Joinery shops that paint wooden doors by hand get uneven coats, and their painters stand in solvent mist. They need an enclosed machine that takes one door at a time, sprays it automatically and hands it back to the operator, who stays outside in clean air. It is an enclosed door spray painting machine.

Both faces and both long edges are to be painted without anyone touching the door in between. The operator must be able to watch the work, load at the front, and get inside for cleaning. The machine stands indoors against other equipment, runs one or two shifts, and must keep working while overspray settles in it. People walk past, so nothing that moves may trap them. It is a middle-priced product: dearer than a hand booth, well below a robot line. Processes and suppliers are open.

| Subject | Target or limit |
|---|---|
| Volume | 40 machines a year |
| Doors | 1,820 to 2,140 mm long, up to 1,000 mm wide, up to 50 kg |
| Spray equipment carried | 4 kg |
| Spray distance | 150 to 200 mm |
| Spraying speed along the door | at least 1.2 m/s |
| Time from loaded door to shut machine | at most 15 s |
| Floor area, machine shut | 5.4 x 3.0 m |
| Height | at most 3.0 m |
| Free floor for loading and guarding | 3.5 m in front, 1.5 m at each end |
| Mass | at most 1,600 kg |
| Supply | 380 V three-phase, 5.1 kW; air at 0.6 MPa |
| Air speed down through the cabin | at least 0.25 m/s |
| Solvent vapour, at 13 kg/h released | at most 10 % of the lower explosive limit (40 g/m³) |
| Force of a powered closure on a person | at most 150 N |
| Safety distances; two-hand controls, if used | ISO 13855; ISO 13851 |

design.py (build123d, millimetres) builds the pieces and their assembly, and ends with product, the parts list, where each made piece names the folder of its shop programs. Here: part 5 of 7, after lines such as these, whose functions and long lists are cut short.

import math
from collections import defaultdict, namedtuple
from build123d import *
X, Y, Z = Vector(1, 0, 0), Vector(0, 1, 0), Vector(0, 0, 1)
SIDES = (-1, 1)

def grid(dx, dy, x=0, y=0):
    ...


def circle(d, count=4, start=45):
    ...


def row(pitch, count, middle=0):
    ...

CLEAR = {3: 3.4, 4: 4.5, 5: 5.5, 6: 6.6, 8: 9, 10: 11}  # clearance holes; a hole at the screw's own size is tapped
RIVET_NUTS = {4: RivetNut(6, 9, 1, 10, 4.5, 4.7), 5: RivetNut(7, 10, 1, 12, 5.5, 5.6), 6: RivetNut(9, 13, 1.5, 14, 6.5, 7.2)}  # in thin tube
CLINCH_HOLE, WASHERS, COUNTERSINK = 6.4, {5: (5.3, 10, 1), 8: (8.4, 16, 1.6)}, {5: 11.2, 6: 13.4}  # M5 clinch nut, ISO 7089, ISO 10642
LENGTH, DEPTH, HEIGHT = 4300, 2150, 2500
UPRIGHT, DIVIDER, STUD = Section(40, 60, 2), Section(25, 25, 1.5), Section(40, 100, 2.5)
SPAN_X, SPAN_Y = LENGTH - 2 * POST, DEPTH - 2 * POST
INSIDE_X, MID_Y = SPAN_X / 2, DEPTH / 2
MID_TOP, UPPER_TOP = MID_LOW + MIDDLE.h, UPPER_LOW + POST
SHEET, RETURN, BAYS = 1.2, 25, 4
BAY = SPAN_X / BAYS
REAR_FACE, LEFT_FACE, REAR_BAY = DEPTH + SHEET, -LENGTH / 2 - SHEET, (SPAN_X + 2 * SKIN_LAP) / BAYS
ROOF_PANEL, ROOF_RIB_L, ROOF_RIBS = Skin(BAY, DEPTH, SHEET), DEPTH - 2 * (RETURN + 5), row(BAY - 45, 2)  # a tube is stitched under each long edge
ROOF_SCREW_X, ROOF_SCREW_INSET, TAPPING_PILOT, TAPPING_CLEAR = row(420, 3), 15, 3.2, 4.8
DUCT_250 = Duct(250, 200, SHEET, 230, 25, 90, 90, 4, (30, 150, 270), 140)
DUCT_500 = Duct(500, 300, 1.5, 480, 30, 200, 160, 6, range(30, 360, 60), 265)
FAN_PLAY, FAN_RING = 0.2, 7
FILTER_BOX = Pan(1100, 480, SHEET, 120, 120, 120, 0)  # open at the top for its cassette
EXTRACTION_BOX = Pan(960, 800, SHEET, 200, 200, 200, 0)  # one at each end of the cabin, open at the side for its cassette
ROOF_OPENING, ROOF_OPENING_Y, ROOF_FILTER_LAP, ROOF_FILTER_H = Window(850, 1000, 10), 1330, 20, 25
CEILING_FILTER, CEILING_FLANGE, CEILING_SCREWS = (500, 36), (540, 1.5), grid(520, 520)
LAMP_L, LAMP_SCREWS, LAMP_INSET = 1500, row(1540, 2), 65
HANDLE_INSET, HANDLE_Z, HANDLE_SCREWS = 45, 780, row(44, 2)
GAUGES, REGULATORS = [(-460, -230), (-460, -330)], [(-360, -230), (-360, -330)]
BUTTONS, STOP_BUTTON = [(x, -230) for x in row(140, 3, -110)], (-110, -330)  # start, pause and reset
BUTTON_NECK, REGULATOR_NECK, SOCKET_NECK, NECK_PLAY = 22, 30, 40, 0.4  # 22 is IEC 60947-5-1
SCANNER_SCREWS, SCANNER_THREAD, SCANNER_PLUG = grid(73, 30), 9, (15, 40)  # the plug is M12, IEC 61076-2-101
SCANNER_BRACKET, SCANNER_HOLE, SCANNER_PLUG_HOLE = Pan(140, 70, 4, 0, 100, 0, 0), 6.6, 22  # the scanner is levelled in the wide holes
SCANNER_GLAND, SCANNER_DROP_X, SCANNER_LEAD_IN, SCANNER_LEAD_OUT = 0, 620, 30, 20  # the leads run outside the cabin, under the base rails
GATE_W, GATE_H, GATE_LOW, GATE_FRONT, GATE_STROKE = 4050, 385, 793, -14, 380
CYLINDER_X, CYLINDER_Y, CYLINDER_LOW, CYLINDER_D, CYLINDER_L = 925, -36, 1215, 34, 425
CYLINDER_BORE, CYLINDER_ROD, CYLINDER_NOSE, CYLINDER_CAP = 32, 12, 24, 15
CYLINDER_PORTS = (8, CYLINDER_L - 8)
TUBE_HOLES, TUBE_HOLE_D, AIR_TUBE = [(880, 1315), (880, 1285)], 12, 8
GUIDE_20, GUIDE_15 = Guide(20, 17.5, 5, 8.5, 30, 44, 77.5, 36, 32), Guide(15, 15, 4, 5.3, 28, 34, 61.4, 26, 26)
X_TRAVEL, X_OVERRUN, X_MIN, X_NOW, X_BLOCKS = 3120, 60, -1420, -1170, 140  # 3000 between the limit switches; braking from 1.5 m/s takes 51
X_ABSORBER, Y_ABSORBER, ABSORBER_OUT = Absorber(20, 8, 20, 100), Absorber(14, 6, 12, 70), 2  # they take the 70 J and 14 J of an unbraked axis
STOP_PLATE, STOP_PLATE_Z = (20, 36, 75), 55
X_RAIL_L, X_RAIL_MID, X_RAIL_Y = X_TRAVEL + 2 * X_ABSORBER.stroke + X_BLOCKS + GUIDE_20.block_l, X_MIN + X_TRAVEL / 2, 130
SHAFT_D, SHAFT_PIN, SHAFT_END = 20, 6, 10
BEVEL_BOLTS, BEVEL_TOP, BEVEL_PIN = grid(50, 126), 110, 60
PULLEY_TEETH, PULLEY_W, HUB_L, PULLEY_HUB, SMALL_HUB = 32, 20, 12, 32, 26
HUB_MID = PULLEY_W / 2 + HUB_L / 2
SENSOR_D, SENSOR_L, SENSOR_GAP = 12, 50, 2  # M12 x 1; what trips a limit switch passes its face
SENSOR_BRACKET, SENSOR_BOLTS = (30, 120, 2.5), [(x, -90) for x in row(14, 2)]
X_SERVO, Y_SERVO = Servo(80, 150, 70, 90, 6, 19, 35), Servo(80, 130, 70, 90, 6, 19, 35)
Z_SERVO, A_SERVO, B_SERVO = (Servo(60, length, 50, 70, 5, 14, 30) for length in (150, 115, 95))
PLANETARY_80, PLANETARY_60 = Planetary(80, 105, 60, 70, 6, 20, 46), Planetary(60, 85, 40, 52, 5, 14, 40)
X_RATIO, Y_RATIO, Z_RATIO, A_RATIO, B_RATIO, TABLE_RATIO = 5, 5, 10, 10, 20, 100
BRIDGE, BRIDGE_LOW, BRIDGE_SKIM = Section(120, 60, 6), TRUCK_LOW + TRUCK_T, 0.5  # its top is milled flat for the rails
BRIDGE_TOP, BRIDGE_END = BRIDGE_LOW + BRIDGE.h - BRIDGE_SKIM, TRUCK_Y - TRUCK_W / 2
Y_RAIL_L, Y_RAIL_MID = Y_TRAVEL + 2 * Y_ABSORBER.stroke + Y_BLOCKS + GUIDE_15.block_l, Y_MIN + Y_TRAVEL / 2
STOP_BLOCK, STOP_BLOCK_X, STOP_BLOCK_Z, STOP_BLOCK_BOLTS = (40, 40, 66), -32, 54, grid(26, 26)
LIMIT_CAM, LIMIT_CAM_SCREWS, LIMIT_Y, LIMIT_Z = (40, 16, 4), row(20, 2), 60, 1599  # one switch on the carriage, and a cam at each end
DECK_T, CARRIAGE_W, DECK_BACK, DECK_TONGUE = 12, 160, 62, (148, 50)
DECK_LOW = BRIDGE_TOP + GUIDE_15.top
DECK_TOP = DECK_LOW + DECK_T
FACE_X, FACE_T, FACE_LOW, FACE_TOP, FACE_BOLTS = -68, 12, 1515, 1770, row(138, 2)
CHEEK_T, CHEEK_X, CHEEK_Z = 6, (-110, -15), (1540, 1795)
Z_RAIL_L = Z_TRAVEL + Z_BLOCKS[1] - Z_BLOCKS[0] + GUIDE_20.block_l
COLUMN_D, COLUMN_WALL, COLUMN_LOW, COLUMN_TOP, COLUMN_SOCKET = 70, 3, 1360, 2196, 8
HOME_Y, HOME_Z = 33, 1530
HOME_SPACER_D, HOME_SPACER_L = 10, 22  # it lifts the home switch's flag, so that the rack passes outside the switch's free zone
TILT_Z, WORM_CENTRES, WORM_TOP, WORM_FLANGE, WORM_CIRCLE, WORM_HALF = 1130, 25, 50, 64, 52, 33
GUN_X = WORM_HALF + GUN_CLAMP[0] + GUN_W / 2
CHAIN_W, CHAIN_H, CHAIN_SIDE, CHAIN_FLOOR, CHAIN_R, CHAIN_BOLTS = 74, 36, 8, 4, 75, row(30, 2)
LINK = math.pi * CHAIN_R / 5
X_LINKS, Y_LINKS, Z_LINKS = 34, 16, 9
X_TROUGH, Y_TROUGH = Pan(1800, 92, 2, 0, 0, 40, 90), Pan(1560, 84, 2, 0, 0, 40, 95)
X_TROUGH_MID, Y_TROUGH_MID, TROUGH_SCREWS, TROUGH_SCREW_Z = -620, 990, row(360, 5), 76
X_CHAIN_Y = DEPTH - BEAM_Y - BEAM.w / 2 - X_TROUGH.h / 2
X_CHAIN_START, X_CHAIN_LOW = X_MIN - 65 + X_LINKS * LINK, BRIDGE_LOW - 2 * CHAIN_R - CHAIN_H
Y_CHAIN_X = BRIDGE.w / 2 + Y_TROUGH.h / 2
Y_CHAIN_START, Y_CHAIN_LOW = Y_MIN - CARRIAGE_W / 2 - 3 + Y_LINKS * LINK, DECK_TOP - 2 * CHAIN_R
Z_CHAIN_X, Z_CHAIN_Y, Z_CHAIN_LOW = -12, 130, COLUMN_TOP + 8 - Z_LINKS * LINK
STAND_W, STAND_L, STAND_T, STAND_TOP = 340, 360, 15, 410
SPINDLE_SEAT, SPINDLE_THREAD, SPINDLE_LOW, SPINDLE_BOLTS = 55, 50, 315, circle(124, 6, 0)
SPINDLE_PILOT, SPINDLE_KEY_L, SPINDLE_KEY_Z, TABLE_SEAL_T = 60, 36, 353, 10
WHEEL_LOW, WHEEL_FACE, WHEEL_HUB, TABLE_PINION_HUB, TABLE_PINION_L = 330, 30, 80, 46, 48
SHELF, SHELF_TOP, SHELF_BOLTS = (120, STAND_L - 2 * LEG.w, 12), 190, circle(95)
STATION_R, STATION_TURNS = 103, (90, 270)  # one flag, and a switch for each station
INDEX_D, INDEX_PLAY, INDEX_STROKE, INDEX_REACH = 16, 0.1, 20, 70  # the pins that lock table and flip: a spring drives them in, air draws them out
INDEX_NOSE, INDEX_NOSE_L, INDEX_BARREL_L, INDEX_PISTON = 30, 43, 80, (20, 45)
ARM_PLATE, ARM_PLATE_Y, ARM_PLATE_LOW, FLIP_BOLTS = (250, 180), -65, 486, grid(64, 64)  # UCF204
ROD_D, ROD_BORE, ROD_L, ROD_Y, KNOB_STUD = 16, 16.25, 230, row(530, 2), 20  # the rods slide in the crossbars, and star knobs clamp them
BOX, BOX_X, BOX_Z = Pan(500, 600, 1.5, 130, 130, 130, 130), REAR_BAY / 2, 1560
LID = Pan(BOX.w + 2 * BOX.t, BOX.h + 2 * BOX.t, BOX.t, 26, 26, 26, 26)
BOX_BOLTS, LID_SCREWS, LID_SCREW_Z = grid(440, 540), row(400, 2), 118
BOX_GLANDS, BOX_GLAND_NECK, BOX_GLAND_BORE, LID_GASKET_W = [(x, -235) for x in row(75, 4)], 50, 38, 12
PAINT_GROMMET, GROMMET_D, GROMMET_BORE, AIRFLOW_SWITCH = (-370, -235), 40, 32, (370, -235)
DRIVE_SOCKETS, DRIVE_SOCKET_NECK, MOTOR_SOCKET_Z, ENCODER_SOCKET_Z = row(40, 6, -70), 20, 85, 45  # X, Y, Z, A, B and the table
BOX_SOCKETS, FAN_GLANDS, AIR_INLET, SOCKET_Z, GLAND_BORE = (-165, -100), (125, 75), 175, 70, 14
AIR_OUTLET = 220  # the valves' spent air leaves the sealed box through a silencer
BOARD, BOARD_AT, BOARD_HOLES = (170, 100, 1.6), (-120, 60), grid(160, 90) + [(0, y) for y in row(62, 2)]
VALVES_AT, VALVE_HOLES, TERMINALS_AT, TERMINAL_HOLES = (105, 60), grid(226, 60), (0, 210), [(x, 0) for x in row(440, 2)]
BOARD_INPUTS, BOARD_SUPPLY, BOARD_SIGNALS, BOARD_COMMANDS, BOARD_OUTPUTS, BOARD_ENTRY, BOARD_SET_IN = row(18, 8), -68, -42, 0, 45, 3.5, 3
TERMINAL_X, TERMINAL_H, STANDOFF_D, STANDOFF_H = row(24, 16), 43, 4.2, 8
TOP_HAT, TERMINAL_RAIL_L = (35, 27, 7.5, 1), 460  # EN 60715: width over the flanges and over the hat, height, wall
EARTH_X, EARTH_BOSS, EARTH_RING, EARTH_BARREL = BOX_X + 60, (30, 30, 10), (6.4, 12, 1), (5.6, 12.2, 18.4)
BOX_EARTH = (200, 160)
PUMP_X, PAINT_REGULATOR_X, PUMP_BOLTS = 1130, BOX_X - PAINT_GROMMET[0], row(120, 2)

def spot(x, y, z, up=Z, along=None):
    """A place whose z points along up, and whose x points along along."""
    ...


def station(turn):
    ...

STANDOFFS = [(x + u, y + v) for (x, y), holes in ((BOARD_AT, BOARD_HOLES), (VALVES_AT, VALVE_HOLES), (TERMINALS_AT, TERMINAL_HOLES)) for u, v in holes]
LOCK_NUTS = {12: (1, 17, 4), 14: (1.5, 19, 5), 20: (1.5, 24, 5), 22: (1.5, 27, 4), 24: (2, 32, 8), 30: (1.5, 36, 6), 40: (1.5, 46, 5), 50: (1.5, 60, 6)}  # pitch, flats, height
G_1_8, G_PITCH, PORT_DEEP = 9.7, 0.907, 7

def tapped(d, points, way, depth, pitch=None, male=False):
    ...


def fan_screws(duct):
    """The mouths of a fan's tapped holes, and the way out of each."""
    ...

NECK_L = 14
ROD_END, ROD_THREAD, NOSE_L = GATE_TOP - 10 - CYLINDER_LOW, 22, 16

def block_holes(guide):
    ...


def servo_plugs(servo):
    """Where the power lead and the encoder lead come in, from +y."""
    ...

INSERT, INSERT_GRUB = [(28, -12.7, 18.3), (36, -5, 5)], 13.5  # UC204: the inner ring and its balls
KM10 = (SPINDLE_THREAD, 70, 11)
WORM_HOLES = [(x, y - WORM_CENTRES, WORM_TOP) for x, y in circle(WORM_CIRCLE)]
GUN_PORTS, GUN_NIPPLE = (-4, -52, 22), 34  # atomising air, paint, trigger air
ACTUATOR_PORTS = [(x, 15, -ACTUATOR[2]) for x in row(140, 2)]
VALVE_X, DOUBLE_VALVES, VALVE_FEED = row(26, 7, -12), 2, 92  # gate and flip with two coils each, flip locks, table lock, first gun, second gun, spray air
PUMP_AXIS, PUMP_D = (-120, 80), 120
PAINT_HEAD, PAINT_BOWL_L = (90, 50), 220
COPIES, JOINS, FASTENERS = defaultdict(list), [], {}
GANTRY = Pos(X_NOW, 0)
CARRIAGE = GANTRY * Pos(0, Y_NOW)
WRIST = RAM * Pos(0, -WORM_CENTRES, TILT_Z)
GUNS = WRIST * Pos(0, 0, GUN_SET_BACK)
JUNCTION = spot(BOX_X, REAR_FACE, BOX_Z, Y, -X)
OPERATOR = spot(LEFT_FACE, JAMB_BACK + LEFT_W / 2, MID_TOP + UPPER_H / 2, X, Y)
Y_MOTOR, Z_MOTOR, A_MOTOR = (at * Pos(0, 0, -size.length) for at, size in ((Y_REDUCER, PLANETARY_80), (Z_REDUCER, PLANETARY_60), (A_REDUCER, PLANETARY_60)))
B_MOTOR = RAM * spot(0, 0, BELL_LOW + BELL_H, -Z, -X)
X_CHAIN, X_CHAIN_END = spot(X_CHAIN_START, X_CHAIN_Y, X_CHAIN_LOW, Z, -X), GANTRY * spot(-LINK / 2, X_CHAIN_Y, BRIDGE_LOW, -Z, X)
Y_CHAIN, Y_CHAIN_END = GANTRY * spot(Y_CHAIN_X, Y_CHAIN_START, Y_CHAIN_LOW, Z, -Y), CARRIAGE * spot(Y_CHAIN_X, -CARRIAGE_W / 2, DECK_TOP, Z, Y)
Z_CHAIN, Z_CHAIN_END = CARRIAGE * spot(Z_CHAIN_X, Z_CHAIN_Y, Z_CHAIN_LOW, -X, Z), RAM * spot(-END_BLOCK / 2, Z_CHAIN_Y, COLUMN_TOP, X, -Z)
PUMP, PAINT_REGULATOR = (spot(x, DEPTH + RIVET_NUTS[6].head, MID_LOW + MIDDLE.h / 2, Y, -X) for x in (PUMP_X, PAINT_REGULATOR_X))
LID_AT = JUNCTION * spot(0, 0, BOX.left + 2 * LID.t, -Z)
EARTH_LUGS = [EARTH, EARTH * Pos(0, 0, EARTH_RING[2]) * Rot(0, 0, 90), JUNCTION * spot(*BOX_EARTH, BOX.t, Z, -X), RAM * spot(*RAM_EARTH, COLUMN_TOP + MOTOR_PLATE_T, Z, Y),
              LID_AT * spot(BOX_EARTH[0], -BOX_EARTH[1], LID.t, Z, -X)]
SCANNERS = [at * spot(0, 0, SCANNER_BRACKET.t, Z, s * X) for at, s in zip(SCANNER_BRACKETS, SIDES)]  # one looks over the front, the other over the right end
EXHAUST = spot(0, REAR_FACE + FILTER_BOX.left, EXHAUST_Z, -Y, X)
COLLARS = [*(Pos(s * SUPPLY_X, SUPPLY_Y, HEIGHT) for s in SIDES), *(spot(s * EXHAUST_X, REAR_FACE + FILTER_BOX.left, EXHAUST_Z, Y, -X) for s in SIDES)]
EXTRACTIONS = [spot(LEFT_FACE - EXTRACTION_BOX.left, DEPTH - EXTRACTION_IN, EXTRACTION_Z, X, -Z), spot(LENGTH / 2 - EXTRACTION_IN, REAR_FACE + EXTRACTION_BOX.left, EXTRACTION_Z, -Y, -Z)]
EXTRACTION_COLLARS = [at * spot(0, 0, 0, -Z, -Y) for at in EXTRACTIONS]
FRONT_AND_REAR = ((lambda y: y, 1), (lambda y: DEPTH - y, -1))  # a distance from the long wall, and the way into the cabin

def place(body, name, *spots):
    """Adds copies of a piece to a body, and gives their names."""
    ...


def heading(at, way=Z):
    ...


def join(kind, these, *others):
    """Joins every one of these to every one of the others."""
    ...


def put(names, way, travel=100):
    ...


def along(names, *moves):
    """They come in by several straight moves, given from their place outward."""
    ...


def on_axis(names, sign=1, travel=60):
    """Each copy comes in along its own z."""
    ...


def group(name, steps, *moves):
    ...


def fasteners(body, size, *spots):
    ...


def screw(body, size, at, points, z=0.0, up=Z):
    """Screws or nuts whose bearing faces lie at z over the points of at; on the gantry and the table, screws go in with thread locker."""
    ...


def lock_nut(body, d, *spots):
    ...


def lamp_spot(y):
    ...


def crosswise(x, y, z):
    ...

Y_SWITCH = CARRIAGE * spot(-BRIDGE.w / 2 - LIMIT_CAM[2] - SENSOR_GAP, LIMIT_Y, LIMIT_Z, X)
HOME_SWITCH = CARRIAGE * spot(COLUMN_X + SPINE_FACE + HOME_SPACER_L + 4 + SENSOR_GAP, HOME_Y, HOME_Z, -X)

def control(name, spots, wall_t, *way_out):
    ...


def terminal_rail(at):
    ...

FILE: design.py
def services():
    """The junction box, the operator's wall, the pump, lamps, roof and fans."""
    box = place("cabin", "Junction box", JUNCTION)
    standoffs = place("cabin", "Standoff", *[JUNCTION * Pos(x, y) for x, y in STANDOFFS])
    stud = place("cabin", "Earth stud", JUNCTION * Pos(*BOX_EARTH))
    join("press", standoffs + stud, box)
    inside = put(box, Y) + put(standoffs + stud, -Y) + put(place("cabin", "Earth lug", EARTH_LUGS[2]), Y, 150) + screw("cabin", "ISO4032 M6", EARTH_LUGS[2], [(0, 0)], EARTH_RING[2])
    for name, z in (("Encoder socket", ENCODER_SOCKET_Z), ("Motor socket", MOTOR_SOCKET_Z)):
        inside += control(name, [JUNCTION * spot(-BOX.w / 2, y, z, -X) for y in DRIVE_SOCKETS], BOX.t, Y * 150)
    for name, (x, y), holes, t, size in (("Interface board", BOARD_AT, BOARD_HOLES, BOARD[2], "M3x6"), ("Valve island", VALVES_AT, VALVE_HOLES, 3, "M3x8"), ("Terminal rail", TERMINALS_AT, TERMINAL_HOLES, TOP_HAT[3], "M3x6")):
        at = JUNCTION * Pos(x, y, STANDOFF_H)
        inside += terminal_rail(at) if name == "Terminal rail" else put(place("cabin", name, at), Y, 150)
        inside += screw("cabin", f"ISO4762 {size}", at, holes, t)
    for name, places in (("Power socket", BOX_SOCKETS[:1]), ("Signal socket", BOX_SOCKETS[1:]), ("Fan gland", (*FAN_GLANDS, SCANNER_GLAND)), ("Air inlet", [AIR_INLET]), ("Exhaust silencer", [AIR_OUTLET])):
        inside += control(name, [JUNCTION * spot(x, -BOX.h / 2, SOCKET_Z, -Y) for x in places], BOX.t, Y * 150)
    steps = group("junction box", inside, Y * 100) + screw("cabin", "ISO7380 M6x12", JUNCTION, BOX_BOLTS, BOX.t) + screw("cabin", "ISO4032 M6", JUNCTION, BOX_BOLTS, -SHEET, -Z)
    steps += control("Box gland", [JUNCTION * Pos(x, y, BOX.t) for x, y in BOX_GLANDS], BOX.t + SHEET, -Y * 250, Z * HEIGHT)
    steps += control("Airflow switch", [JUNCTION * Pos(*AIRFLOW_SWITCH)], SHEET, -Y * 250, Z * HEIGHT)
    steps += put(place("cabin", "Paint grommet", JUNCTION * Pos(*PAINT_GROMMET, -SHEET)), -Y, 30)
    lid, gasket, stud = place("cabin", "Junction lid", LID_AT), place("cabin", "Lid gasket", LID_AT), place("cabin", "Earth stud", EARTH_LUGS[4] * Pos(0, 0, -LID.t))
    join("press", stud, lid)
    join("glue", gasket, lid)
    earthed = put(stud, Y) + put(place("cabin", "Earth lug", EARTH_LUGS[4]), -Y) + screw("cabin", "ISO4032 M6", EARTH_LUGS[4], [(0, 0)], EARTH_RING[2])
    steps += group("junction lid", put(lid, Y) + put(gasket, -Y) + earthed, Y * 100)
    for s in SIDES:
        steps += screw("cabin", "TAPPING 4.2x9.5", JUNCTION, [(s * LID.w / 2, y, LID_SCREW_Z) for y in LID_SCREWS], up=s * X)
    for at in EARTH_LUGS[:2]:
        steps += along(place("cabin", "Earth lug", at), -Y * 300, Z * HEIGHT)
    steps += screw("cabin", "ISO4762 M6x10", EARTH_LUGS[1], [(0, 0)], EARTH_RING[2])
    for name, at in (("Paint pump", PUMP), ("Paint regulator", PAINT_REGULATOR)):
        steps += on_axis(place("cabin", name, at)) + screw("cabin", "ISO4762 M6x20", at, [(x, 0) for x in PUMP_BOLTS], 4)

    outward = lambda points: [OPERATOR * spot(x, y, 0, -Z) for x, y in points]
    for name, points in (("Gauge", GAUGES), ("Push button", BUTTONS), ("Stop button", [STOP_BUTTON])):
        steps += control(name, outward(points), SHEET, Z * HEIGHT)
    steps += along(place("cabin", "Regulator", *outward(REGULATORS)), X * 180, Z * HEIGHT) + lock_nut("cabin", REGULATOR_NECK, *outward(REGULATORS))
    for y, s in FRONT_AND_REAR:
        at = lamp_spot(y)
        steps += along(place("cabin", "Lamp", at), -Z * 20, s * Y * 200, Z * 600) + screw("cabin", "ISO7380 M5x16", at, [(x, 0) for x in LAMP_SCREWS], 2)

    for name, x, port in zip(("Roof panel", "Left supply panel", "Right supply panel", "Roof panel"), row(BAY, BAYS), (None, *COLLARS[:2], None)):
        sheet = place("cabin", name, spot(x, MID_Y, HEIGHT, -Z))
        ribs = place("cabin", "Roof rib", *[crosswise(x + k, MID_Y - ROOF_RIB_L / 2, HEIGHT - SHEET - DIVIDER.h / 2) for k in ROOF_RIBS])
        join("weld", ribs, sheet)
        bay = put(sheet, Z) + put(ribs, -Z)
        if port:
            neck = place("cabin", "Collar", port)
            nuts, under = place("cabin", "Clinch nut", *[port * Pos(p) for p in CEILING_SCREWS]), port * spot(0, 0, -SHEET, -Z)
            join("weld", neck, sheet)
            join("press", nuts, sheet)
            bay += put(neck, Z) + put(nuts, Z) + on_axis(place("cabin", "Supply filter", under)) + screw("cabin", "ISO7380 M5x6", under, CEILING_SCREWS, CEILING_FLANGE[1])
        steps += group(sheet[0], bay, Z * 100)
        steps += screw("cabin", "TAPPING 4.2x9.5", Pos(x, 0), [(k, y(ROOF_SCREW_INSET)) for k in ROOF_SCREW_X for y, s in FRONT_AND_REAR], HEIGHT)
        mat = place("cabin", "Roof filter", Pos(x, ROOF_OPENING_Y, HEIGHT))
        join("rests", mat, sheet)
        steps += on_axis(mat)
    for name, at, box, pan in (("Exhaust filter", EXHAUST, "Filter box-1", FILTER_BOX), *(("Extraction filter", at, f"Extraction box-{k}", EXTRACTION_BOX) for k, at in enumerate(EXTRACTIONS, 1))):
        cassette = place("cabin", name, at)
        join("rests", cassette, [box])
        steps += along(cassette, heading(at, Y) * (pan.h + 5), heading(at) * -300)
    for name, duct, ports in (("Fan", DUCT_250, COLLARS), ("Extraction fan", DUCT_500, EXTRACTION_COLLARS)):
        for at in ports:
            middle = at * Pos(0, 0, duct.fan_low + duct.fan_h / 2)
            turned_over = Rot(0, 180 * (at in COLLARS[:2]), 0)  # the roof fans blow in
            steps += put(place("cabin", name, middle * turned_over * Pos(0, 0, -duct.fan_h / 2)), heading(at), duct.h + 60)
            steps += on_axis(fasteners("cabin", f"ISO7380 M{duct.screw}x8", *[middle * Rot(0, 0, turn) * spot(duct.d / 2, 0, 0, X) for turn in duct.turns]), travel=30)
            steps += on_axis(place("cabin", "Tube grommet" if duct.t == SHEET else "Collar grommet", at * spot(0, duct.d / 2, duct.lead_z, -Y)), -1, 30)
    return steps


def scanners():
    steps, back = [], -SCANNER_BRACKET.t
    for at in SCANNERS:
        steps += on_axis(place("cabin", "Safety scanner", at), travel=150)
        for point in SCANNER_SCREWS:  # with thread locker, and tightened once the scan plane is level
            steps += screw("cabin", "ISO7089 M5", at, [point], back, -Z) + screw("cabin", "ISO4762 M5x12", at, [point], back - WASHERS[5][2], -Z)
    return steps


# Materials, finishes and catalogue names

TUBE, SHEET_STEEL, C45, ALUMINIUM = "mild steel S235", "steel DC01", "steel C45", "aluminium 6061-T6"
GREEN, WHITE, RED, PRIMER, GREY, PALE = (f"{colour} paint" for colour in ("#1f8a76", "#f1f1ea", "#c0200f", "#6e2a1e", "#3a3d40", "#a9bcb4"))
ZINC, BLACKENED, ANODISED = "zinc steel", "blackened steel", "aluminium"
MADE = [
    (TUBE, GREEN, "Post, Post cap, Lifting eye, Base rail, Upper rail, End rail, Front middle rail, Rear middle rail, End middle rail, Divider, Jamb, "
                  "Door header, Short middle rail, Head rail, Slot upright, Guide strip, Cylinder bracket, Gate bar, Gate mullion, Gate stile, Gate lug"),
    (TUBE, WHITE, "Bearer, Bearer foot, Wall plate, Pedestal top, Pedestal leg, Pedestal sole, Pedestal shelf, Bearing drum, "
                  "Front rail beam, Rear rail beam, Drive beam, Bearing pad, Rail seat, Beam flange, Gusset"),
    (SHEET_STEEL, WHITE, "Window panel, Left cylinder panel, Right cylinder panel, Sill panel, Side panel, Rear upper panel, Entry panel, Rear lower panel, "
                         "Left exhaust panel, Right exhaust panel, Fascia panel, End fascia, End lower panel, End upper panel, Overdoor panel, Left lower panel, "
                         "Operator panel, Service door, Roof panel, Left supply panel, Right supply panel, Junction box, Junction lid"),
    (SHEET_STEEL, PALE, "Collar"),
    (TUBE, PRIMER, "Rear stud"),
    (TUBE, RED, "Front ladder rail, Rear ladder rail, Ladder tie, Hub plate, Chain keeper"),
    (TUBE, GREY, "Arm, Arm flange, Arm plate, Crossbar, Cheek, Lower divider"),
    (TUBE, ZINC, "Idler bracket, Jack block, Sensor bracket, Belt clamp, Z chain foot, Z chain arm"),
    ("galvanised steel DX51D", ZINC, "X trough, Gear cover"),
    (SHEET_STEEL, GREY, "Y trough"),
    ("stainless steel 304", "stainless steel", "Seal sleeve, Rail guard, Notched rail guard, Guard stay, Holding rod, Gun bar"),
    (C45, BLACKENED, "Table spindle, Table wheel, Table pinion, Lift pinion, Rack, Idler stub"),
    (C45, "steel", "Tilt rod, Cross shaft, Swivel tube"),
    (ALUMINIUM, ANODISED, "Bridge, Truck, Y drive mount, Carriage deck, Belt riser, Lift plate, Column block, Spine, Swivel motor plate, Motor bell, Wrist flange, Gun clamp"),
    (ALUMINIUM, ANODISED, "Column tube, Carriage shield"),
    ("acetal (POM)", "black plastic", "Gate shoe, Gate stop"),
    ("FR4", "green", "Interface board"),
    (TUBE, RED, "Crush tube"),
    (TUBE, GREEN, "Earth boss"),
    (TUBE, WHITE, "Bearer pad, Roof rib, Upper divider"),
    (SHEET_STEEL, WHITE, "Filter box"),
    ("galvanised steel DX51D", ZINC, "Beam shim"),
    (TUBE, GREEN, "Control post, Switch upright, Door stop, Control plate"),
    (SHEET_STEEL, WHITE, "Extraction panel, Extraction box, Long tray, End tray, Floor duct, Riser duct"),
    (SHEET_STEEL, PALE, "Extraction collar"),
    (TUBE, WHITE, "Stop plate, Table stop"),
    (TUBE, RED, "Index boss"),
    (TUBE, ZINC, "Limit cam"),
    (ALUMINIUM, ANODISED, "Stop block"),
    (TUBE, GREEN, "Scanner bracket"),
]


def bought(name, material, finish, grams, threads=None, **more):
    return {"bought": name, "material": material, "finish": finish, "grams": grams, **({"threads": threads} if threads else {}), **more}


def unit(name, **parts):
    """The parts of one bought unit: piece_name=(material, finish, grams, threads)."""
    return {piece.replace("_", " "): bought(name, *entry) for piece, entry in parts.items()}


def neck_thread(d):
    return tapped(d, [(0, 0, 0)], -Z, NECK_L, LOCK_NUTS[d][0], male=True)


def adapter_threads(size, z):
    return tapped(size.bolt, [(x, y, z) for x, y in circle(size.circle)], Z, 14)


def grub_thread(d, bore, hub, z):
    return tapped(d, [(0, hub / 2, z)], -Y, (hub - bore) / 2)


def servo_parts(axis, name, grams):
    return {f"{axis} stator": bought(name, "aluminium", "black paint", round(0.75 * grams)), f"{axis} rotor": bought(name, "steel", "steel", round(0.25 * grams))}


def planetary_parts(size, motor, ratio, grams):
    name, title = f"planetary reducer PLE{size.size} {ratio}:1", f"Planetary {size.size}"
    threads = adapter_threads(motor, -size.length) + tapped(size.bolt, [(x, y, 0) for x, y in circle(size.circle)], -Z, 12)
    return {f"{title} case": bought(name, "aluminium", ANODISED, round(0.6 * grams), threads),
            f"{title} input": bought(name, "steel", "steel", round(0.1 * grams)), f"{title} output": bought(name, "steel", "steel", round(0.3 * grams))}


def guide_parts(axis, guide, length, grams_a_mm, block_grams):
    name = f"profile rail guide HGH{guide.w}CA, {length:.0f} long"
    return {f"{axis} rail": bought(name, "steel", "steel", round(length * grams_a_mm)),
            f"{axis} block": bought(name, "steel", "steel", block_grams, tapped(guide.bolt, block_holes(guide), -Z, guide.bolt + 1))}

def bought_pieces():
    steel, rubber, glass, nylon = ("steel", "steel"), ("rubber EPDM", "black rubber"), ("glass", "clear"), ("PA6", "black plastic")
    alloy, brass, iron, foam = ("aluminium", ANODISED), ("brass", "nickel"), ("cast iron", "#2c5f9e paint"), ("foam", "black rubber")
    port_threads = tapped(G_1_8, [(-CYLINDER_D / 2 - 1, 0, z) for z in CYLINDER_PORTS], X, PORT_DEEP + 1, G_PITCH)
    stud_thread, insert_thread = tapped(G_1_8, [(0, 0, 0)], -Z, 6, G_PITCH, male=True), grub_thread(6, SHAFT_D, INSERT[0][0], INSERT_GRUB)
    return {
        **{name: {"bought": size} for name, size in FASTENERS.items()},
        **{f"Lock nut M{d}": bought(f"panel nut M{d}x{pitch}", *brass, round(flats * height / 12), tapped(d, [(0, 0, 0)], Z, height, pitch)) for d, (pitch, flats, height) in LOCK_NUTS.items()},
        "Standoff": {"bought": "STANDOFF M3x8"}, "Clinch nut": {"bought": "CLINCH M5"}, "Earth stud": {"bought": "STUD M6x12"},
        **{f"Rivet nut M{d}": bought(f"blind rivet nut M{d}, flat head, sheet 0.5-3, steel", "steel", ZINC, d - 3, tapped(d, [(0, 0, -size.deep)], Z, size.thread)) for d, size in RIVET_NUTS.items()},
        "Star knob": bought(f"star knob 40, M8x{KNOB_STUD} stud, DIN 6336", *nylon, 28, tapped(8, [(0, 0, 0)], -Z, KNOB_STUD, male=True)),
        **unit("weld-on lift-off hinge 80", Hinge_pin_half=("mild steel S235", GREEN, 90), Hinge_socket_half=("mild steel S235", WHITE, 65)),
        "Window gasket": bought("locking window rubber 18 x 13, ring", *rubber, 470), "Door gasket": bought("locking window rubber 18 x 13, door ring", *rubber, 500),
        "Window glass": bought("toughened glass 5 mm, window", *glass, 3800), "Door glass": bought("toughened glass 5 mm, door", *glass, 4400),
        "Band edging": bought("glazing channel 9 x 10, band", *rubber, 270), "Gate edging": bought("glazing channel 9 x 10, gate", *rubber, 250),
        "Band pane": bought("toughened glass 4 mm, band", *glass, 4500), "Gate pane": bought("toughened glass 4 mm, gate", *glass, 3650),
        "Door handle": bought("door handle with rose", "zinc", "chrome", 190, tapped(4, [(0, y, 0) for y in HANDLE_SCREWS], Z, 7)),
        "Door magnet": bought("coded holding magnet for a guard switch", "PA6", "yellow plastic", 160),
        "Door switch": bought("magnetic guard switch 24 V, two channels, 50 N hold", "PA6", "yellow plastic", 110),
        "Gate switch": bought("coded guard switch 24 V, two channels, 15 mm assured range", "PA6", "yellow plastic", 80),
        "Safety scanner": bought("safety laser scanner 24 V 7 W, IEC 61496 type 3, PL d, two OSSD outputs, 275 degrees, 5.4 m at 50 mm resolution, 120 ms, IP65", "aluminium", "black paint", 1150,
                                 tapped(5, [(x, y, 0) for x, y in SCANNER_SCREWS], Z, SCANNER_THREAD)),
        "Gate tag": bought("coded tag for a guard switch, self-adhesive", *nylon, 18),
        **unit(f"air index cylinder {CYLINDER_BORE} x {INDEX_STROKE}, spring-extended, with a hardened pin {INDEX_D} and a magnet in its piston", Index_pin=(*steel, 200),
               Index_barrel=(*steel, 380, tapped(INDEX_NOSE, [(0, 0, 0)], -Z, INDEX_NOSE_L, LOCK_NUTS[INDEX_NOSE][0], male=True))),
        "Flip reed": bought("clip-in reed switch 24 V for an actuator's groove", *nylon, 2),
        "Table box": bought("sealed distributor box for four switches", *nylon, 90),
        "Grease nipple": bought("grease nipple DIN 71412 A, M6", "steel", ZINC, 3, tapped(6, [(0, 0, 0)], -Z, 5.5, male=True)),
        "Wave spring": bought("crest-to-crest wave spring 25.4 x 29.8, free length 5, 100 N at 3", "spring steel", "steel", 2),
        "Flange washer": bought("heavy washer DIN 6340 8.4 x 23 x 4", "steel", BLACKENED, 11),
        **{f"{axis} absorber": bought(f"hydraulic shock absorber M{size.d}x1.5, stroke {size.stroke}, {joules} J", "steel", BLACKENED, grams, tapped(size.d, [(0, 0, -size.cap - size.stroke)], -Z, size.length, 1.5, male=True))
           for axis, size, joules, grams in (("X", X_ABSORBER, 40, 210), ("Y", Y_ABSORBER, 20, 70))},
        **unit(f"round air cylinder {CYLINDER_BORE} x {GATE_STROKE} with a magnet in its piston",
               Cylinder_barrel=(*alloy, 520, port_threads + tapped(CYLINDER_NOSE, [(0, 0, 0)], -Z, NOSE_L, LOCK_NUTS[CYLINDER_NOSE][0], male=True)),
               Cylinder_rod=("steel", "chrome", 420, tapped(10, [(0, 0, ROD_END)], Z, ROD_THREAD, 1.25, male=True))),
        "Air fitting": bought("straight push-in throttle G1/8 x 8", *brass, 18, stud_thread),
        "Reed switch": bought("cylinder reed switch 24 V", *nylon, 4),
        "Reed band": bought("band clip for a switch on a 32 cylinder", "stainless steel 304", "stainless steel", 2, flexible=True),
        "Throttle elbow": bought("push-in throttle elbow G1/8 x 8", *brass, 28, stud_thread),
        "Tube grommet": bought("rubber grommet 12 x 8", *rubber, 1), "Collar grommet": bought("rubber grommet 12 x 8 for 1.5 mm", *rubber, 1),
        "Post grommet": bought("rubber grommet 12 x 8 for 3 mm", *rubber, 1),
        "Box gland": bought("cable gland M50x1.5, IP66, with a sealing insert for several leads and tubes", *nylon, 70, neck_thread(BOX_GLAND_NECK)),
        "Lid gasket": bought("self-adhesive foam gasket 12 x 2.2, frame", *foam, 10), "Stop pad": bought("self-adhesive rubber pad 20 x 100 x 3", *rubber, 7),
        "Long floor seal": bought(f"closed-cell foam strip 30 x 70, {SPAN_X} long", *foam, 430), "End floor seal": bought(f"closed-cell foam strip 30 x 70, {SPAN_Y} long", *foam, 205),
        "Paint grommet": bought("rubber grommet 40 x 32 for 1.5 mm", *rubber, 4),
        **unit("taper roller bearing 30212", Taper_cup=(*steel, 310), Taper_cone=(*steel, 590)),
        **unit("BEARING 6005", Swivel_bearing_outer_ring=(*steel, 50), Swivel_bearing_inner_ring=(*steel, 30)),
        **unit("pillow block UCP204", Pillow_block=(*iron, 550), Pillow_block_insert=(*steel, 105, insert_thread)),
        **unit("flange bearing unit UCF204", Flange_bearing=(*iron, 500), Flange_bearing_insert=(*steel, 105, insert_thread)),
        "Table seal": bought("shaft seal 80 x 110 x 10", "rubber NBR", "black rubber", 50), "Swivel seal": bought("shaft seal 30 x 47 x 7", "rubber FKM", "brown rubber", 11),
        "Spindle key": bought(f"parallel key DIN 6885 16 x 10 x {SPINDLE_KEY_L}", *steel, 41), "Gun key": bought("parallel key DIN 6885 5 x 5 x 25", *steel, 5),
        "Spindle nut": bought("self-locking shaft nut KM10, M50x1.5", "steel", BLACKENED, 140, tapped(SPINDLE_THREAD, [(0, 0, 0)], Z, KM10[2], 1.5)),
        **{name: bought(f"inductive proximity switch M12, 24 V PNP, {reach}", *brass, 30, tapped(SENSOR_D, [(0, 0, -1)], -Z, SENSOR_L - 7, 1, male=True))
           for name, reach in (("Proximity switch", "flush, 4 mm on steel"), ("Limit switch", "flush, 4 mm on any metal"))},
        **unit(f"brake motor 380 V 0.25 kW with encoder, on a worm gearbox NMRV063 {TABLE_RATIO}:1", Table_rotor=(*steel, 2200), Table_output=(*steel, 2500),
               Table_gearmotor=("aluminium", "#2c5f9e paint", 10500, tapped(8, [(x, y, 0) for x, y in SHELF_BOLTS], Z, 16))),
        **unit("rack-and-pinion air rotary actuator 63 x 180 degrees, 40 N m, with hydraulic end absorbers for a load of 6 J", Flip_shaft=(*steel, 450),
               Flip_actuator=(*alloy, 4100, tapped(10, [(x, y, 0) for x, y in FLIP_BOLTS], -Z, 16) + tapped(G_1_8, ACTUATOR_PORTS, Z, PORT_DEEP + 1, G_PITCH))),
        "Door leaf": bought("wooden door leaf 2100 x 900 x 44", "walnut", "#3b2416 paint", 45000, prop=True),  # the work, which also turns the idler crossbar
        **guide_parts("X", GUIDE_20, X_RAIL_L, 2.21, 300), **guide_parts("Y", GUIDE_15, Y_RAIL_L, 1.45, 180), **guide_parts("Z", GUIDE_20, Z_RAIL_L, 2.21, 300),
        "Flag spacer": bought(f"spacer sleeve {CLEAR[4]} x {HOME_SPACER_D} x {HOME_SPACER_L}", "steel", ZINC, 11),
        "Bumper": bought("rubber buffer 25 x 24 with a steel sleeve", *rubber, 16),
        **unit("idler pulley HTD 5M 32 x 15 on two ball bearings", Idler_pulley=(*alloy, 80), Idler_hub=(*steel, 50)),
        "X pulley": bought("timing pulley HTD 5M 32 x 15, bore 20, pinned", *alloy, 105),
        "Y pulley": bought("timing pulley HTD 5M 32 x 15, bore 20, keyed", *alloy, 105, grub_thread(5, PLANETARY_80.shaft, PULLEY_HUB, -HUB_MID)),
        "A pulley": bought("timing pulley HTD 5M 20 x 15, bore 14", *alloy, 45, grub_thread(5, PLANETARY_60.shaft, SMALL_HUB, -HUB_MID)),
        "Swivel pulley": bought("timing pulley HTD 5M 40 x 15, bore 25", *alloy, 170),
        "X belt": bought("timing belt HTD 5M x 15, steel cord, open, 7460 long", "TPU", "black rubber", 460, flexible=True),
        "Y belt": bought("timing belt HTD 5M x 15, steel cord, open, 3645 long", "TPU", "black rubber", 225, flexible=True),
        "A belt": bought("timing belt HTD 335-5M x 15", "rubber CR", "black rubber", 20, flexible=True),
        **{f"{axis} chain": bought(f"energy chain 25 x 57 R75, {links + 5} links", *nylon, 45 * (links + 5)) for axis, links in zip("XYZ", (X_LINKS, Y_LINKS, Z_LINKS))},
        "Chain end": bought("end link for energy chain 25 x 57", *nylon, 45),
        **unit(f"hollow-shaft bevel gearbox {X_RATIO}:1 for an 80 mm servo", Bevel_input=(*steel, 300), Bevel_output=(*steel, 900),
               Bevel_case=(*alloy, 3000, tapped(X_SERVO.bolt, [(x, BEVEL_TOP, y) for x, y in circle(X_SERVO.circle)], -Y, 14))),
        **planetary_parts(PLANETARY_80, Y_SERVO, Y_RATIO, 2100), **planetary_parts(PLANETARY_60, Z_SERVO, Z_RATIO, 950),
        **unit(f"miniature worm reducer {B_RATIO}:1, centres {WORM_CENTRES}, 13 N m", Worm_input=(*steel, 100), Worm_output=("phosphor bronze", "bronze", 180), Worm_case=(*alloy, 420, tapped(5, WORM_HOLES, -Z, 9))),
        **servo_parts("X", "AC servo motor 80, 220 V 1 kW, with encoder", 3500), **servo_parts("Y", "AC servo motor 80, 220 V 750 W, with encoder", 2900),
        **servo_parts("Z", "AC servo motor 60, 220 V 400 W, with encoder and 24 V brake", 1900), **servo_parts("A", "AC servo motor 60, 220 V 400 W, with absolute encoder", 1350),
        **servo_parts("B", "AC servo motor 60, 220 V 200 W, with absolute encoder", 1000),
        "Coupling": bought("jaw coupling 30, keyed bore 14 to hexagon 10", *alloy, 55),
        "Spray gun": bought("automatic air spray gun, nozzle 1.0, with a trigger port of its own", "stainless steel 304", "stainless steel", 900),
        "Valve island": bought("valve island 24 V 3 W: two 5/3 exhaust-centre valves on pilot checks, the first with a regulator in each line and a counterbalance; "
                               "five 3/2 valves; two pilot-operated regulators; one common exhaust port", *alloy, 2400),
        "Terminal rail": bought(f"DIN rail 35 x 7.5, {TERMINAL_RAIL_L} long", "steel", ZINC, 150),
        "Terminal block": bought("clip-on multi-pole terminal block, 500 V 24 A", "PA6", "grey plastic", 35),
        "Fuse block": bought("clip-on terminal block with a 220 V 4 A fuse in the live pole", "PA6", "black plastic", 40),
        "Earth block": bought("clip-on earth terminal block, 6 mm2", "PA6", "yellow plastic", 50),
        "Earth lug": bought("bare crimp ring terminal M6, 4-6 mm2", "copper", "tin", 2),
        "Paint pump": bought("air-driven diaphragm paint pump 3/8", *alloy, 3500),
        "Paint regulator": bought("paint pressure regulator 3/8 with surge chamber, 100 mesh filter and return valve", "stainless steel 304", "stainless steel", 2300),
        "Power socket": bought("keyed panel socket M40, 9 poles, one of them a leading earth, 630 V 30 A", *alloy, 150, neck_thread(SOCKET_NECK)),
        "Motor socket": bought("screened motor socket M23, 6 poles, 630 V 28 A", *brass, 60, neck_thread(DRIVE_SOCKET_NECK)),
        "Encoder socket": bought("screened encoder socket M23, 12 poles", *brass, 55, neck_thread(DRIVE_SOCKET_NECK)),
        "Airflow switch": bought("air pressure switch 10 to 100 Pa, sealed, with a bulkhead tap M22x1.5", "PA6", "grey plastic", 160, neck_thread(BUTTON_NECK)),
        "Signal socket": bought("keyed panel socket M40, 65 poles, 60 V 3 A", *alloy, 150, neck_thread(SOCKET_NECK)),
        "Fan gland": bought("cable gland M22x1.5", *nylon, 15, neck_thread(BUTTON_NECK)),
        "Air inlet": bought("bulkhead air filter M22x1.5 with a 24 V dump valve", *alloy, 380, neck_thread(BUTTON_NECK)),
        "Exhaust silencer": bought("air silencer on a bulkhead push-in fitting M22x1.5 for tube 12", "PA6", "black plastic", 45, neck_thread(BUTTON_NECK)),
        "Gauge": bought("panel pressure gauge 63, 10 bar", "steel", "chrome", 140, neck_thread(BUTTON_NECK)),
        "Push button": bought("push button 22 mm, 24 V, sealed contact", "PA6", "green plastic", 35, neck_thread(BUTTON_NECK)),
        "Two-hand button": bought("push button 22 mm, its cap 8 mm deep in a guard collar, 24 V, one making and one breaking contact", *nylon, 55, neck_thread(BUTTON_NECK)),
        "Stop button": bought("emergency stop 22 mm, 24 V, two sealed contacts", "PA6", "red plastic", 60, neck_thread(BUTTON_NECK)),
        "Regulator": bought("panel air regulator, neck M30x1.5, with push-in ports", "aluminium", "black paint", 180, tapped(REGULATOR_NECK, [(0, 0, -SHEET)], Z, 10 + SHEET, 1.5, male=True)),
        "Lamp": bought("sealed LED batten 1500 for Ex zone 2, 220 V 50 W", "PC", "white plastic", 1500),
        **{name: bought(f"{kind}, spark-proof, with finger guard", "aluminium", GREY, grams, [t for point, out in fan_screws(duct) for t in tapped(duct.screw, [tuple(point)], -out, FAN_RING + 2)])
           for name, duct, kind, grams in (("Fan", DUCT_250, "duct fan 250, 220 V 120 W, 700 m3/h at 120 Pa", 2600),
                                           ("Extraction fan", DUCT_500, "axial fan 500 with Ex motor, 380 V 0.75 kW, 4000 m3/h at 200 Pa", 18000))},
        "Roof filter": bought("ceiling filter cassette 850 x 1000", "aluminium", "white felt", 2300),
        "Extraction filter": bought("paint stop filter cassette 955 x 800", "aluminium", "black felt", 3800),
        "Supply filter": bought("ceiling filter cassette 500 x 500", "aluminium", "white felt", 900),
        "Exhaust filter": bought("paint stop filter cassette 1090 x 480", "aluminium", "black felt", 2500),
    }


def made_pieces():
    pieces = {name: {"folder": name.lower().replace(" ", "_"), "material": material, "finish": finish} for material, finish, names in MADE for name in names.split(", ")}
    pieces["Table spindle"]["threads"] = tapped(SPINDLE_THREAD, [(0, 0, SPINDLE_LOW)], Z, WHEEL_LOW + 1 - SPINDLE_LOW, 1.5, male=True)
    pieces["Pedestal top"]["threads"] = tapped(SENSOR_D, [(*station(turn), 0) for turn in STATION_TURNS], Z, STAND_T, 1)
    pieces["Sensor bracket"]["threads"] = tapped(SENSOR_D, [(0, 0, 0)], Z, SENSOR_BRACKET[2], 1)
    pieces["Stop plate"]["threads"] = tapped(X_ABSORBER.d, [(-STOP_PLATE[0] / 2, 0, STOP_PLATE_Z)], X, STOP_PLATE[0], 1.5)
    pieces["Stop block"]["threads"] = tapped(Y_ABSORBER.d, [(0, -STOP_BLOCK[1] / 2, STOP_BLOCK_Z)], Y, STOP_BLOCK[1], 1.5)
    pieces["Lift plate"]["threads"] = tapped(SENSOR_D, [(HOME_Y, HOME_Z - FACE_LOW, 0), (LIMIT_Y, LIMIT_Z - FACE_LOW, 0)], Z, FACE_T, 1)
    return pieces


# Cables and hoses: straight runs between rounded corners. A cable holds all the cores of its load: feed, return and earth
# Ties to the rails, the tees for the second gate cylinder and the second flip lock, and the fittings at bought ports are left out

Corner = namedtuple("Corner", "body at radius")
POWER, ENCODER, SIGNAL, MAINS, EARTH_WIRE = (7, "orange"), (6, "black"), (4, "grey"), (5, "black"), (3.6, "green and yellow")
BLUE_TUBE, RED_TUBE, GUN_AIR, PAINT_HOSE = (AIR_TUBE, "#1f5fd0"), (AIR_TUBE, "#f0442c"), (AIR_TUBE, "#1f5fd0"), (7, "white")
REED_LEAD, SUCTION_HOSE, PUMP_HOSE, PILOT_TUBE, FEED_TUBE = (3.5, "black"), (16, "white"), (10, "white"), (4, "#1f5fd0"), (12, "#1f5fd0")
EXHAUST_TUBE = (12, "black")
SCANNER_LEAD = (6, "black")  # 24 V, 0 V, two OSSD outputs and earth
BEND, LOOSE, LANE, LAYER, WALL_LANE = 25, 400, 7.2, 4, 9
LEDGE_Z, FLOOR_Z, OVER_PARTS = MID_TOP + 5, 5, 100
CLIMB_Y, CLIMB_ASIDE, CROSSING_Z = 80, 30, 1732  # the column's leads climb behind the Z motor, and cross the bridge above the Y reducer
LOOP_ASIDE, LOOP_OUT, LOOP_UP = 150, 170, 130  # the guns' hoses hang in loops for half a turn each way with the guns level
RIGHT_WALL, FLOOR, CHAINS, LEFT_WALL = BOX_GLANDS  # where the leads through each gland go
GLAND_PLACES = circle(12, 4) + circle(29, 11, 0)


def way(body, *points, at=Location(), radius=BEND):
    """A corner without a radius only gives its neighbours their direction."""
    return [Corner(body, (at * Pos(p)).position, radius) for p in points]


def cable(kind, *ways):
    corners, through = [c for corners in ways for c in corners], []
    corners = corners[:1] + [b for a, b in zip(corners, corners[1:]) if (b.at - a.at).length > 0.1]
    legs = [b.at - a.at for a, b in zip(corners, corners[1:])]

    def station(corner, leg, along=0.0):
        point = corner.at + leg.normalized() * along
        if not through or (point - Vector(through[-1][1])).length > 1:
            through.append([corner.body, [round(v, 2) for v in point], [round(v, 3) for v in leg.normalized()]])

    turns = [0, *(math.radians(a.get_angle(b)) for a, b in zip(legs, legs[1:])), 0]
    station(corners[0], legs[0])
    for k, (corner, before, after) in enumerate(zip(corners[1:], legs, legs[1:]), 1):
        if corner.radius:
            room = [leg.length * (0.5 if turn > 0.01 else 0.95) for leg, turn in ((before, turns[k - 1]), (after, turns[k + 1]))]
            reach = min(corner.radius * math.tan(turns[k] / 2), *room)
            station(corner, before, -reach)
            if reach > 2 * BEND:
                crown = (after.normalized() - before.normalized()).normalized() * reach * math.tan(turns[k] / 4)
                station(corner._replace(at=corner.at + crown), after.normalized() + before.normalized())
            station(corner, after, reach)
    station(corners[-1], legs[-1])
    return {"d": kind[0], "finish": f"{kind[1]} rubber", "through": through}


def in_box(*points, radius=BEND):
    return way("cabin", *points, at=JUNCTION, radius=radius)


def terminal(k, aside=0):
    x, y = TERMINALS_AT[0] + TERMINAL_X[k] + aside, TERMINALS_AT[1]
    return in_box((x, y, STANDOFF_H + TERMINAL_H), (x, y, OVER_PARTS))


def socket(axis, encoder):
    """A motor's or an encoder's screened lead runs unbroken from its own socket."""
    x, y, z = 30 - BOX.w / 2, DRIVE_SOCKETS[axis], ENCODER_SOCKET_Z if encoder else MOTOR_SOCKET_Z
    return in_box((x, y, z), (x + 50, y, z), (x + 70, y - 30, OVER_PARTS))


def board_input(k):
    x, edge, z = BOARD_AT[0] + BOARD_INPUTS[k], BOARD_AT[1] - BOARD[1] / 2, STANDOFF_H + BOARD[2] + BOARD_ENTRY
    return in_box((x, edge + BOARD_SET_IN, z), (x, edge - 35, z), (x, edge - 100, OVER_PARTS))


def valve(k, side):
    x, edge, z = VALVES_AT[0] + VALVE_X[k] + side * 6, VALVES_AT[1] - 30, STANDOFF_H + 14
    return in_box((x, edge, z), (x, edge - 55, z), (x, edge - 120, OVER_PARTS))


def through_wall(gland, place_in_it, inside=60):
    x, y, _ = Vector(gland) + Vector(place_in_it)
    return in_box((x, y, OVER_PARTS), (x, y, -inside))


def along_wall(side, lane, *, to_x=None, to_y=None, z=LEDGE_Z):
    """On the rear middle rail and its trays toward one end, and forward in the end wall's tray."""
    x, y = side * (INSIDE_X - 10 - lane * WALL_LANE), DEPTH - RETURN - 7 - lane * WALL_LANE
    return way("cabin", (BOX_X + side * 230, y, z), *([(to_x, y, z)] if to_x else [(x, y, z), (x, to_y, z)]))


def rise(run, z):
    return run + way(run[-1].body, (run[-1].at.X, run[-1].at.Y, z))


def into_servo(body, at, size, k, out=50):
    plug = servo_plugs(size)[k]
    return way(body, plug + Y * out, plug, at=at)


def into_switch(body, face, out=40):
    return way(body, (0, 0, -SENSOR_L - out), (0, 0, -SENSOR_L), at=face, radius=15)


def into_fitting(body, at, elbow, out=50):
    return way(body, *([(22 + out, 0, 14), (20, 0, 14)] if elbow else [(0, 0, 22 + out), (0, 0, 20)]), at=at, radius=LOOSE)


def into_lug(body, at, out):
    barrel, crimp, _ = EARTH_BARREL
    return way(body, (out, 0, barrel / 2), (crimp, 0, barrel / 2), at=at, radius=15)


def through_chain(fixed, moving, chain, end, links, u, v, lead_in):
    """u across the chain and v toward the outside of its bend; it leaves by the end link."""
    middle, turn = CHAIN_H / 2, links * LINK + CHAIN_R + v
    run = way(fixed, (-lead_in, u, middle - v), at=chain) + way(fixed, (turn, u, middle - v), (turn, u, middle + 2 * CHAIN_R + v), at=chain, radius=CHAIN_R + v)
    ends = sorted(((end * Pos(x, 0, middle)).position for x in (0, LINK)), key=lambda p: -p.dot(heading(chain, X)))
    return run + way(moving, *[p + heading(chain, Y) * u + heading(chain) * v for p in ends])


def gantry_cables():
    ring_places = list(GLAND_PLACES)

    def to_bridge(source, lane, layer):
        u, v = (lane - 3.5) * LANE, layer * LAYER
        source = source or through_wall(CHAINS, ring_places.pop(), REAR_FACE - X_CHAIN_Y - u)
        return source + through_chain("cabin", "bridge", X_CHAIN, X_CHAIN_END, X_LINKS, -u, v, X_TROUGH_MID + X_TROUGH.w / 2 - X_CHAIN_START + 30)

    def to_carriage(source, lane, layer):
        u, v = (lane - 3.5) * LANE, layer * LAYER
        run, z = to_bridge(source, lane, layer), BRIDGE_LOW - CHAIN_H / 2 + v
        run += way("bridge", (Y_CHAIN_X + u, X_CHAIN_Y + u, z), (Y_CHAIN_X + u, X_CHAIN_Y - 70, z), at=GANTRY)
        return run + through_chain("bridge", "carriage", Y_CHAIN, Y_CHAIN_END, Y_LINKS, u, -v, Y_TROUGH_MID + Y_TROUGH.w / 2 - Y_CHAIN_START)

    def to_ram(source, lane, layer):
        u, v = (lane - 3.5) * LANE, layer * LAYER
        climb = way("carriage", (Y_CHAIN_X + u, CLIMB_Y + v / 2, DECK_TOP + CHAIN_H / 2 - v), (Y_CHAIN_X + u - CLIMB_ASIDE, Z_CHAIN_Y + u, CROSSING_Z - v), at=CARRIAGE)
        return to_carriage(source, lane, layer) + climb + through_chain("carriage", "ram", Z_CHAIN, Z_CHAIN_END, Z_LINKS, u, -v, Z_CHAIN_LOW - CROSSING_Z + v)

    def beside(run, body, *moves, radius=BEND):
        """Carries a run on by straight moves."""
        for move in moves:
            run = run + way(body, run[-1].at + Vector(move), radius=radius)
        return run

    leads = []
    for k, (kind, layer) in enumerate(((POWER, 1), (ENCODER, -1))):
        plug = into_servo("bridge", Y_MOTOR, Y_SERVO, k)
        x, y, z = plug[0].at
        run = beside(to_bridge(None, 7, layer), "bridge", (110 + 10 * k, 0, 0))
        leads.append(cable(kind, socket(1, k), run, way("bridge", (x, y - 70, BRIDGE_TOP - 20), (x, y - 70, z)), plug))
        plug = into_servo("carriage", Z_MOTOR, Z_SERVO, k)
        run = beside(to_carriage(None, 6, -layer), "carriage", (0, 26 + 8 * k, 0))
        leads.append(cable(kind, socket(2, k), run, way("carriage", (plug[0].at.X, run[-1].at.Y, plug[0].at.Z)), plug))
        plug, run = into_servo("ram", A_MOTOR, A_SERVO, k, 27 + 7 * k), beside(to_ram(None, 4, layer), "ram", (0, 0, -24 - 8 * k))
        over_plug = way("ram", (plug[0].at.X, plug[0].at.Y, run[-1].at.Z - 15))  # leads and hoses hang close to the column, in front of the X chain
        leads.append(cable(kind, socket(3, k), run, over_plug, plug))
        loop = beside(to_ram(None, 5, layer), "ram", (0, 0, -60 - 10 * k), (-110 - 10 * k, 30, 0), (0, 0, 200), radius=50)
        leads.append(cable(kind, socket(4, k), loop, way("ram", loop[-1].at + Z * 60, radius=None), [into_servo("swivel", B_MOTOR, B_SERVO, k)[0]._replace(radius=None)], into_servo("swivel", B_MOTOR, B_SERVO, k)[1:]))

    for side in SIDES:
        outlet = way("cabin", (side * 5, PAINT_HEAD[1] / 2, PUMP_AXIS[1]), at=PAINT_REGULATOR)
        hole = JUNCTION * Pos(*PAINT_GROMMET) * Pos(side * 5, -5)
        paint = outlet + way("cabin", (0, 0, PUMP_AXIS[1]), (0, 0, X_CHAIN_Y - REAR_FACE), at=hole) + way("cabin", (BOX_X, X_CHAIN_Y - 8, X_CHAIN_LOW - 8 + side * LAYER))
        gun = 4 + (side > 0)
        hoses = ((GUN_AIR, valve(gun, 1), None, 1.9, side), (PAINT_HOSE, [], paint, 3, side), (PILOT_TUBE, valve(gun, -1), None, 0, 1.5 * side))
        for (kind, start, source, lane, layer), z in zip(hoses, GUN_PORTS):
            run = beside(to_ram(source, lane, layer), "ram", (0, 0, -20), (-15, -55, -60), (0, 0, COLUMN_LOW - COLUMN_TOP + 180), radius=100)
            nipple = GUNS * Pos(side * GUN_X, GUN_NIPPLE, z)
            slack = way("swivel", (side * (GUN_X + LOOP_ASIDE), LOOP_OUT - z / 2, LOOP_UP), at=WRIST, radius=LOOSE)
            leads.append(cable(kind, start, run, way("ram", run[-1].at - Z * 50, radius=None), slack, way("guns", Y * 80, at=nipple, radius=None), way("guns", (0, 0, 0), at=nipple)))

    lug = into_lug("ram", EARTH_LUGS[3], 50)
    frame = into_lug("cabin", EARTH_LUGS[1], 140)[::-1]
    frame += way("cabin", (frame[-1].at.X, X_CHAIN_Y - 2.5 * LANE, X_CHAIN_LOW - 40))
    down = beside(to_ram(frame, 1, 1), "ram", (0, 0, -30), (-45, 0, 0), radius=15)
    leads.append(cable(EARTH_WIRE, rise(down, lug[0].at.Z), lug))  # drains the column's static charge

    outside, over = CARRIAGE_W / 2 + CHEEK_T + 10, DECK_TOP + 45
    past, tucked = CHEEK_X[0] - 10, CARRIAGE_W / 2 + 5  # round the cheek and under it, in front of the X chain
    end = into_switch("carriage", HOME_SWITCH, 20)
    home = way("carriage", (Y_CHAIN_X - 2.5 * LANE, outside, DECK_TOP + CHAIN_H / 2 + LAYER), (30, outside, over), (past, outside, over), (past, tucked, DECK_LOW), (past, tucked, HOME_Z), (end[0].at.X - X_NOW, tucked, HOME_Z), at=CARRIAGE, radius=15)
    leads.append(cable(SIGNAL, board_input(4), to_carriage(None, 1, -1), home, end))
    outside, end = outside + 6, into_switch("carriage", Y_SWITCH, 26)
    limit = way("carriage", (Y_CHAIN_X - 3.5 * LANE, outside, DECK_TOP + CHAIN_H / 2), (30, outside, over), (-90, outside, over), (-90, outside, LIMIT_Z), (end[0].at.X - X_NOW, outside, LIMIT_Z), at=CARRIAGE, radius=15)
    leads.append(cable(SIGNAL, board_input(2), to_carriage(None, 0, 0), limit, end))

    for fixed, moving, chain, end, links in (("cabin", "bridge", X_CHAIN, X_CHAIN_END, X_LINKS), ("bridge", "carriage", Y_CHAIN, Y_CHAIN_END, Y_LINKS), ("carriage", "ram", Z_CHAIN, Z_CHAIN_END, Z_LINKS)):
        for u, v in grid(CHAIN_W - CHAIN_SIDE - 2, CHAIN_H - CHAIN_SIDE):  # the side bands of the run that pays out
            start = way(fixed, (links * LINK, u, CHAIN_H / 2 + 2 * CHAIN_R + v), at=chain)
            leads.append(cable((CHAIN_SIDE, "black"), start, through_chain(fixed, moving, chain, end, links, u, v, 0)[3:4]))
    return leads
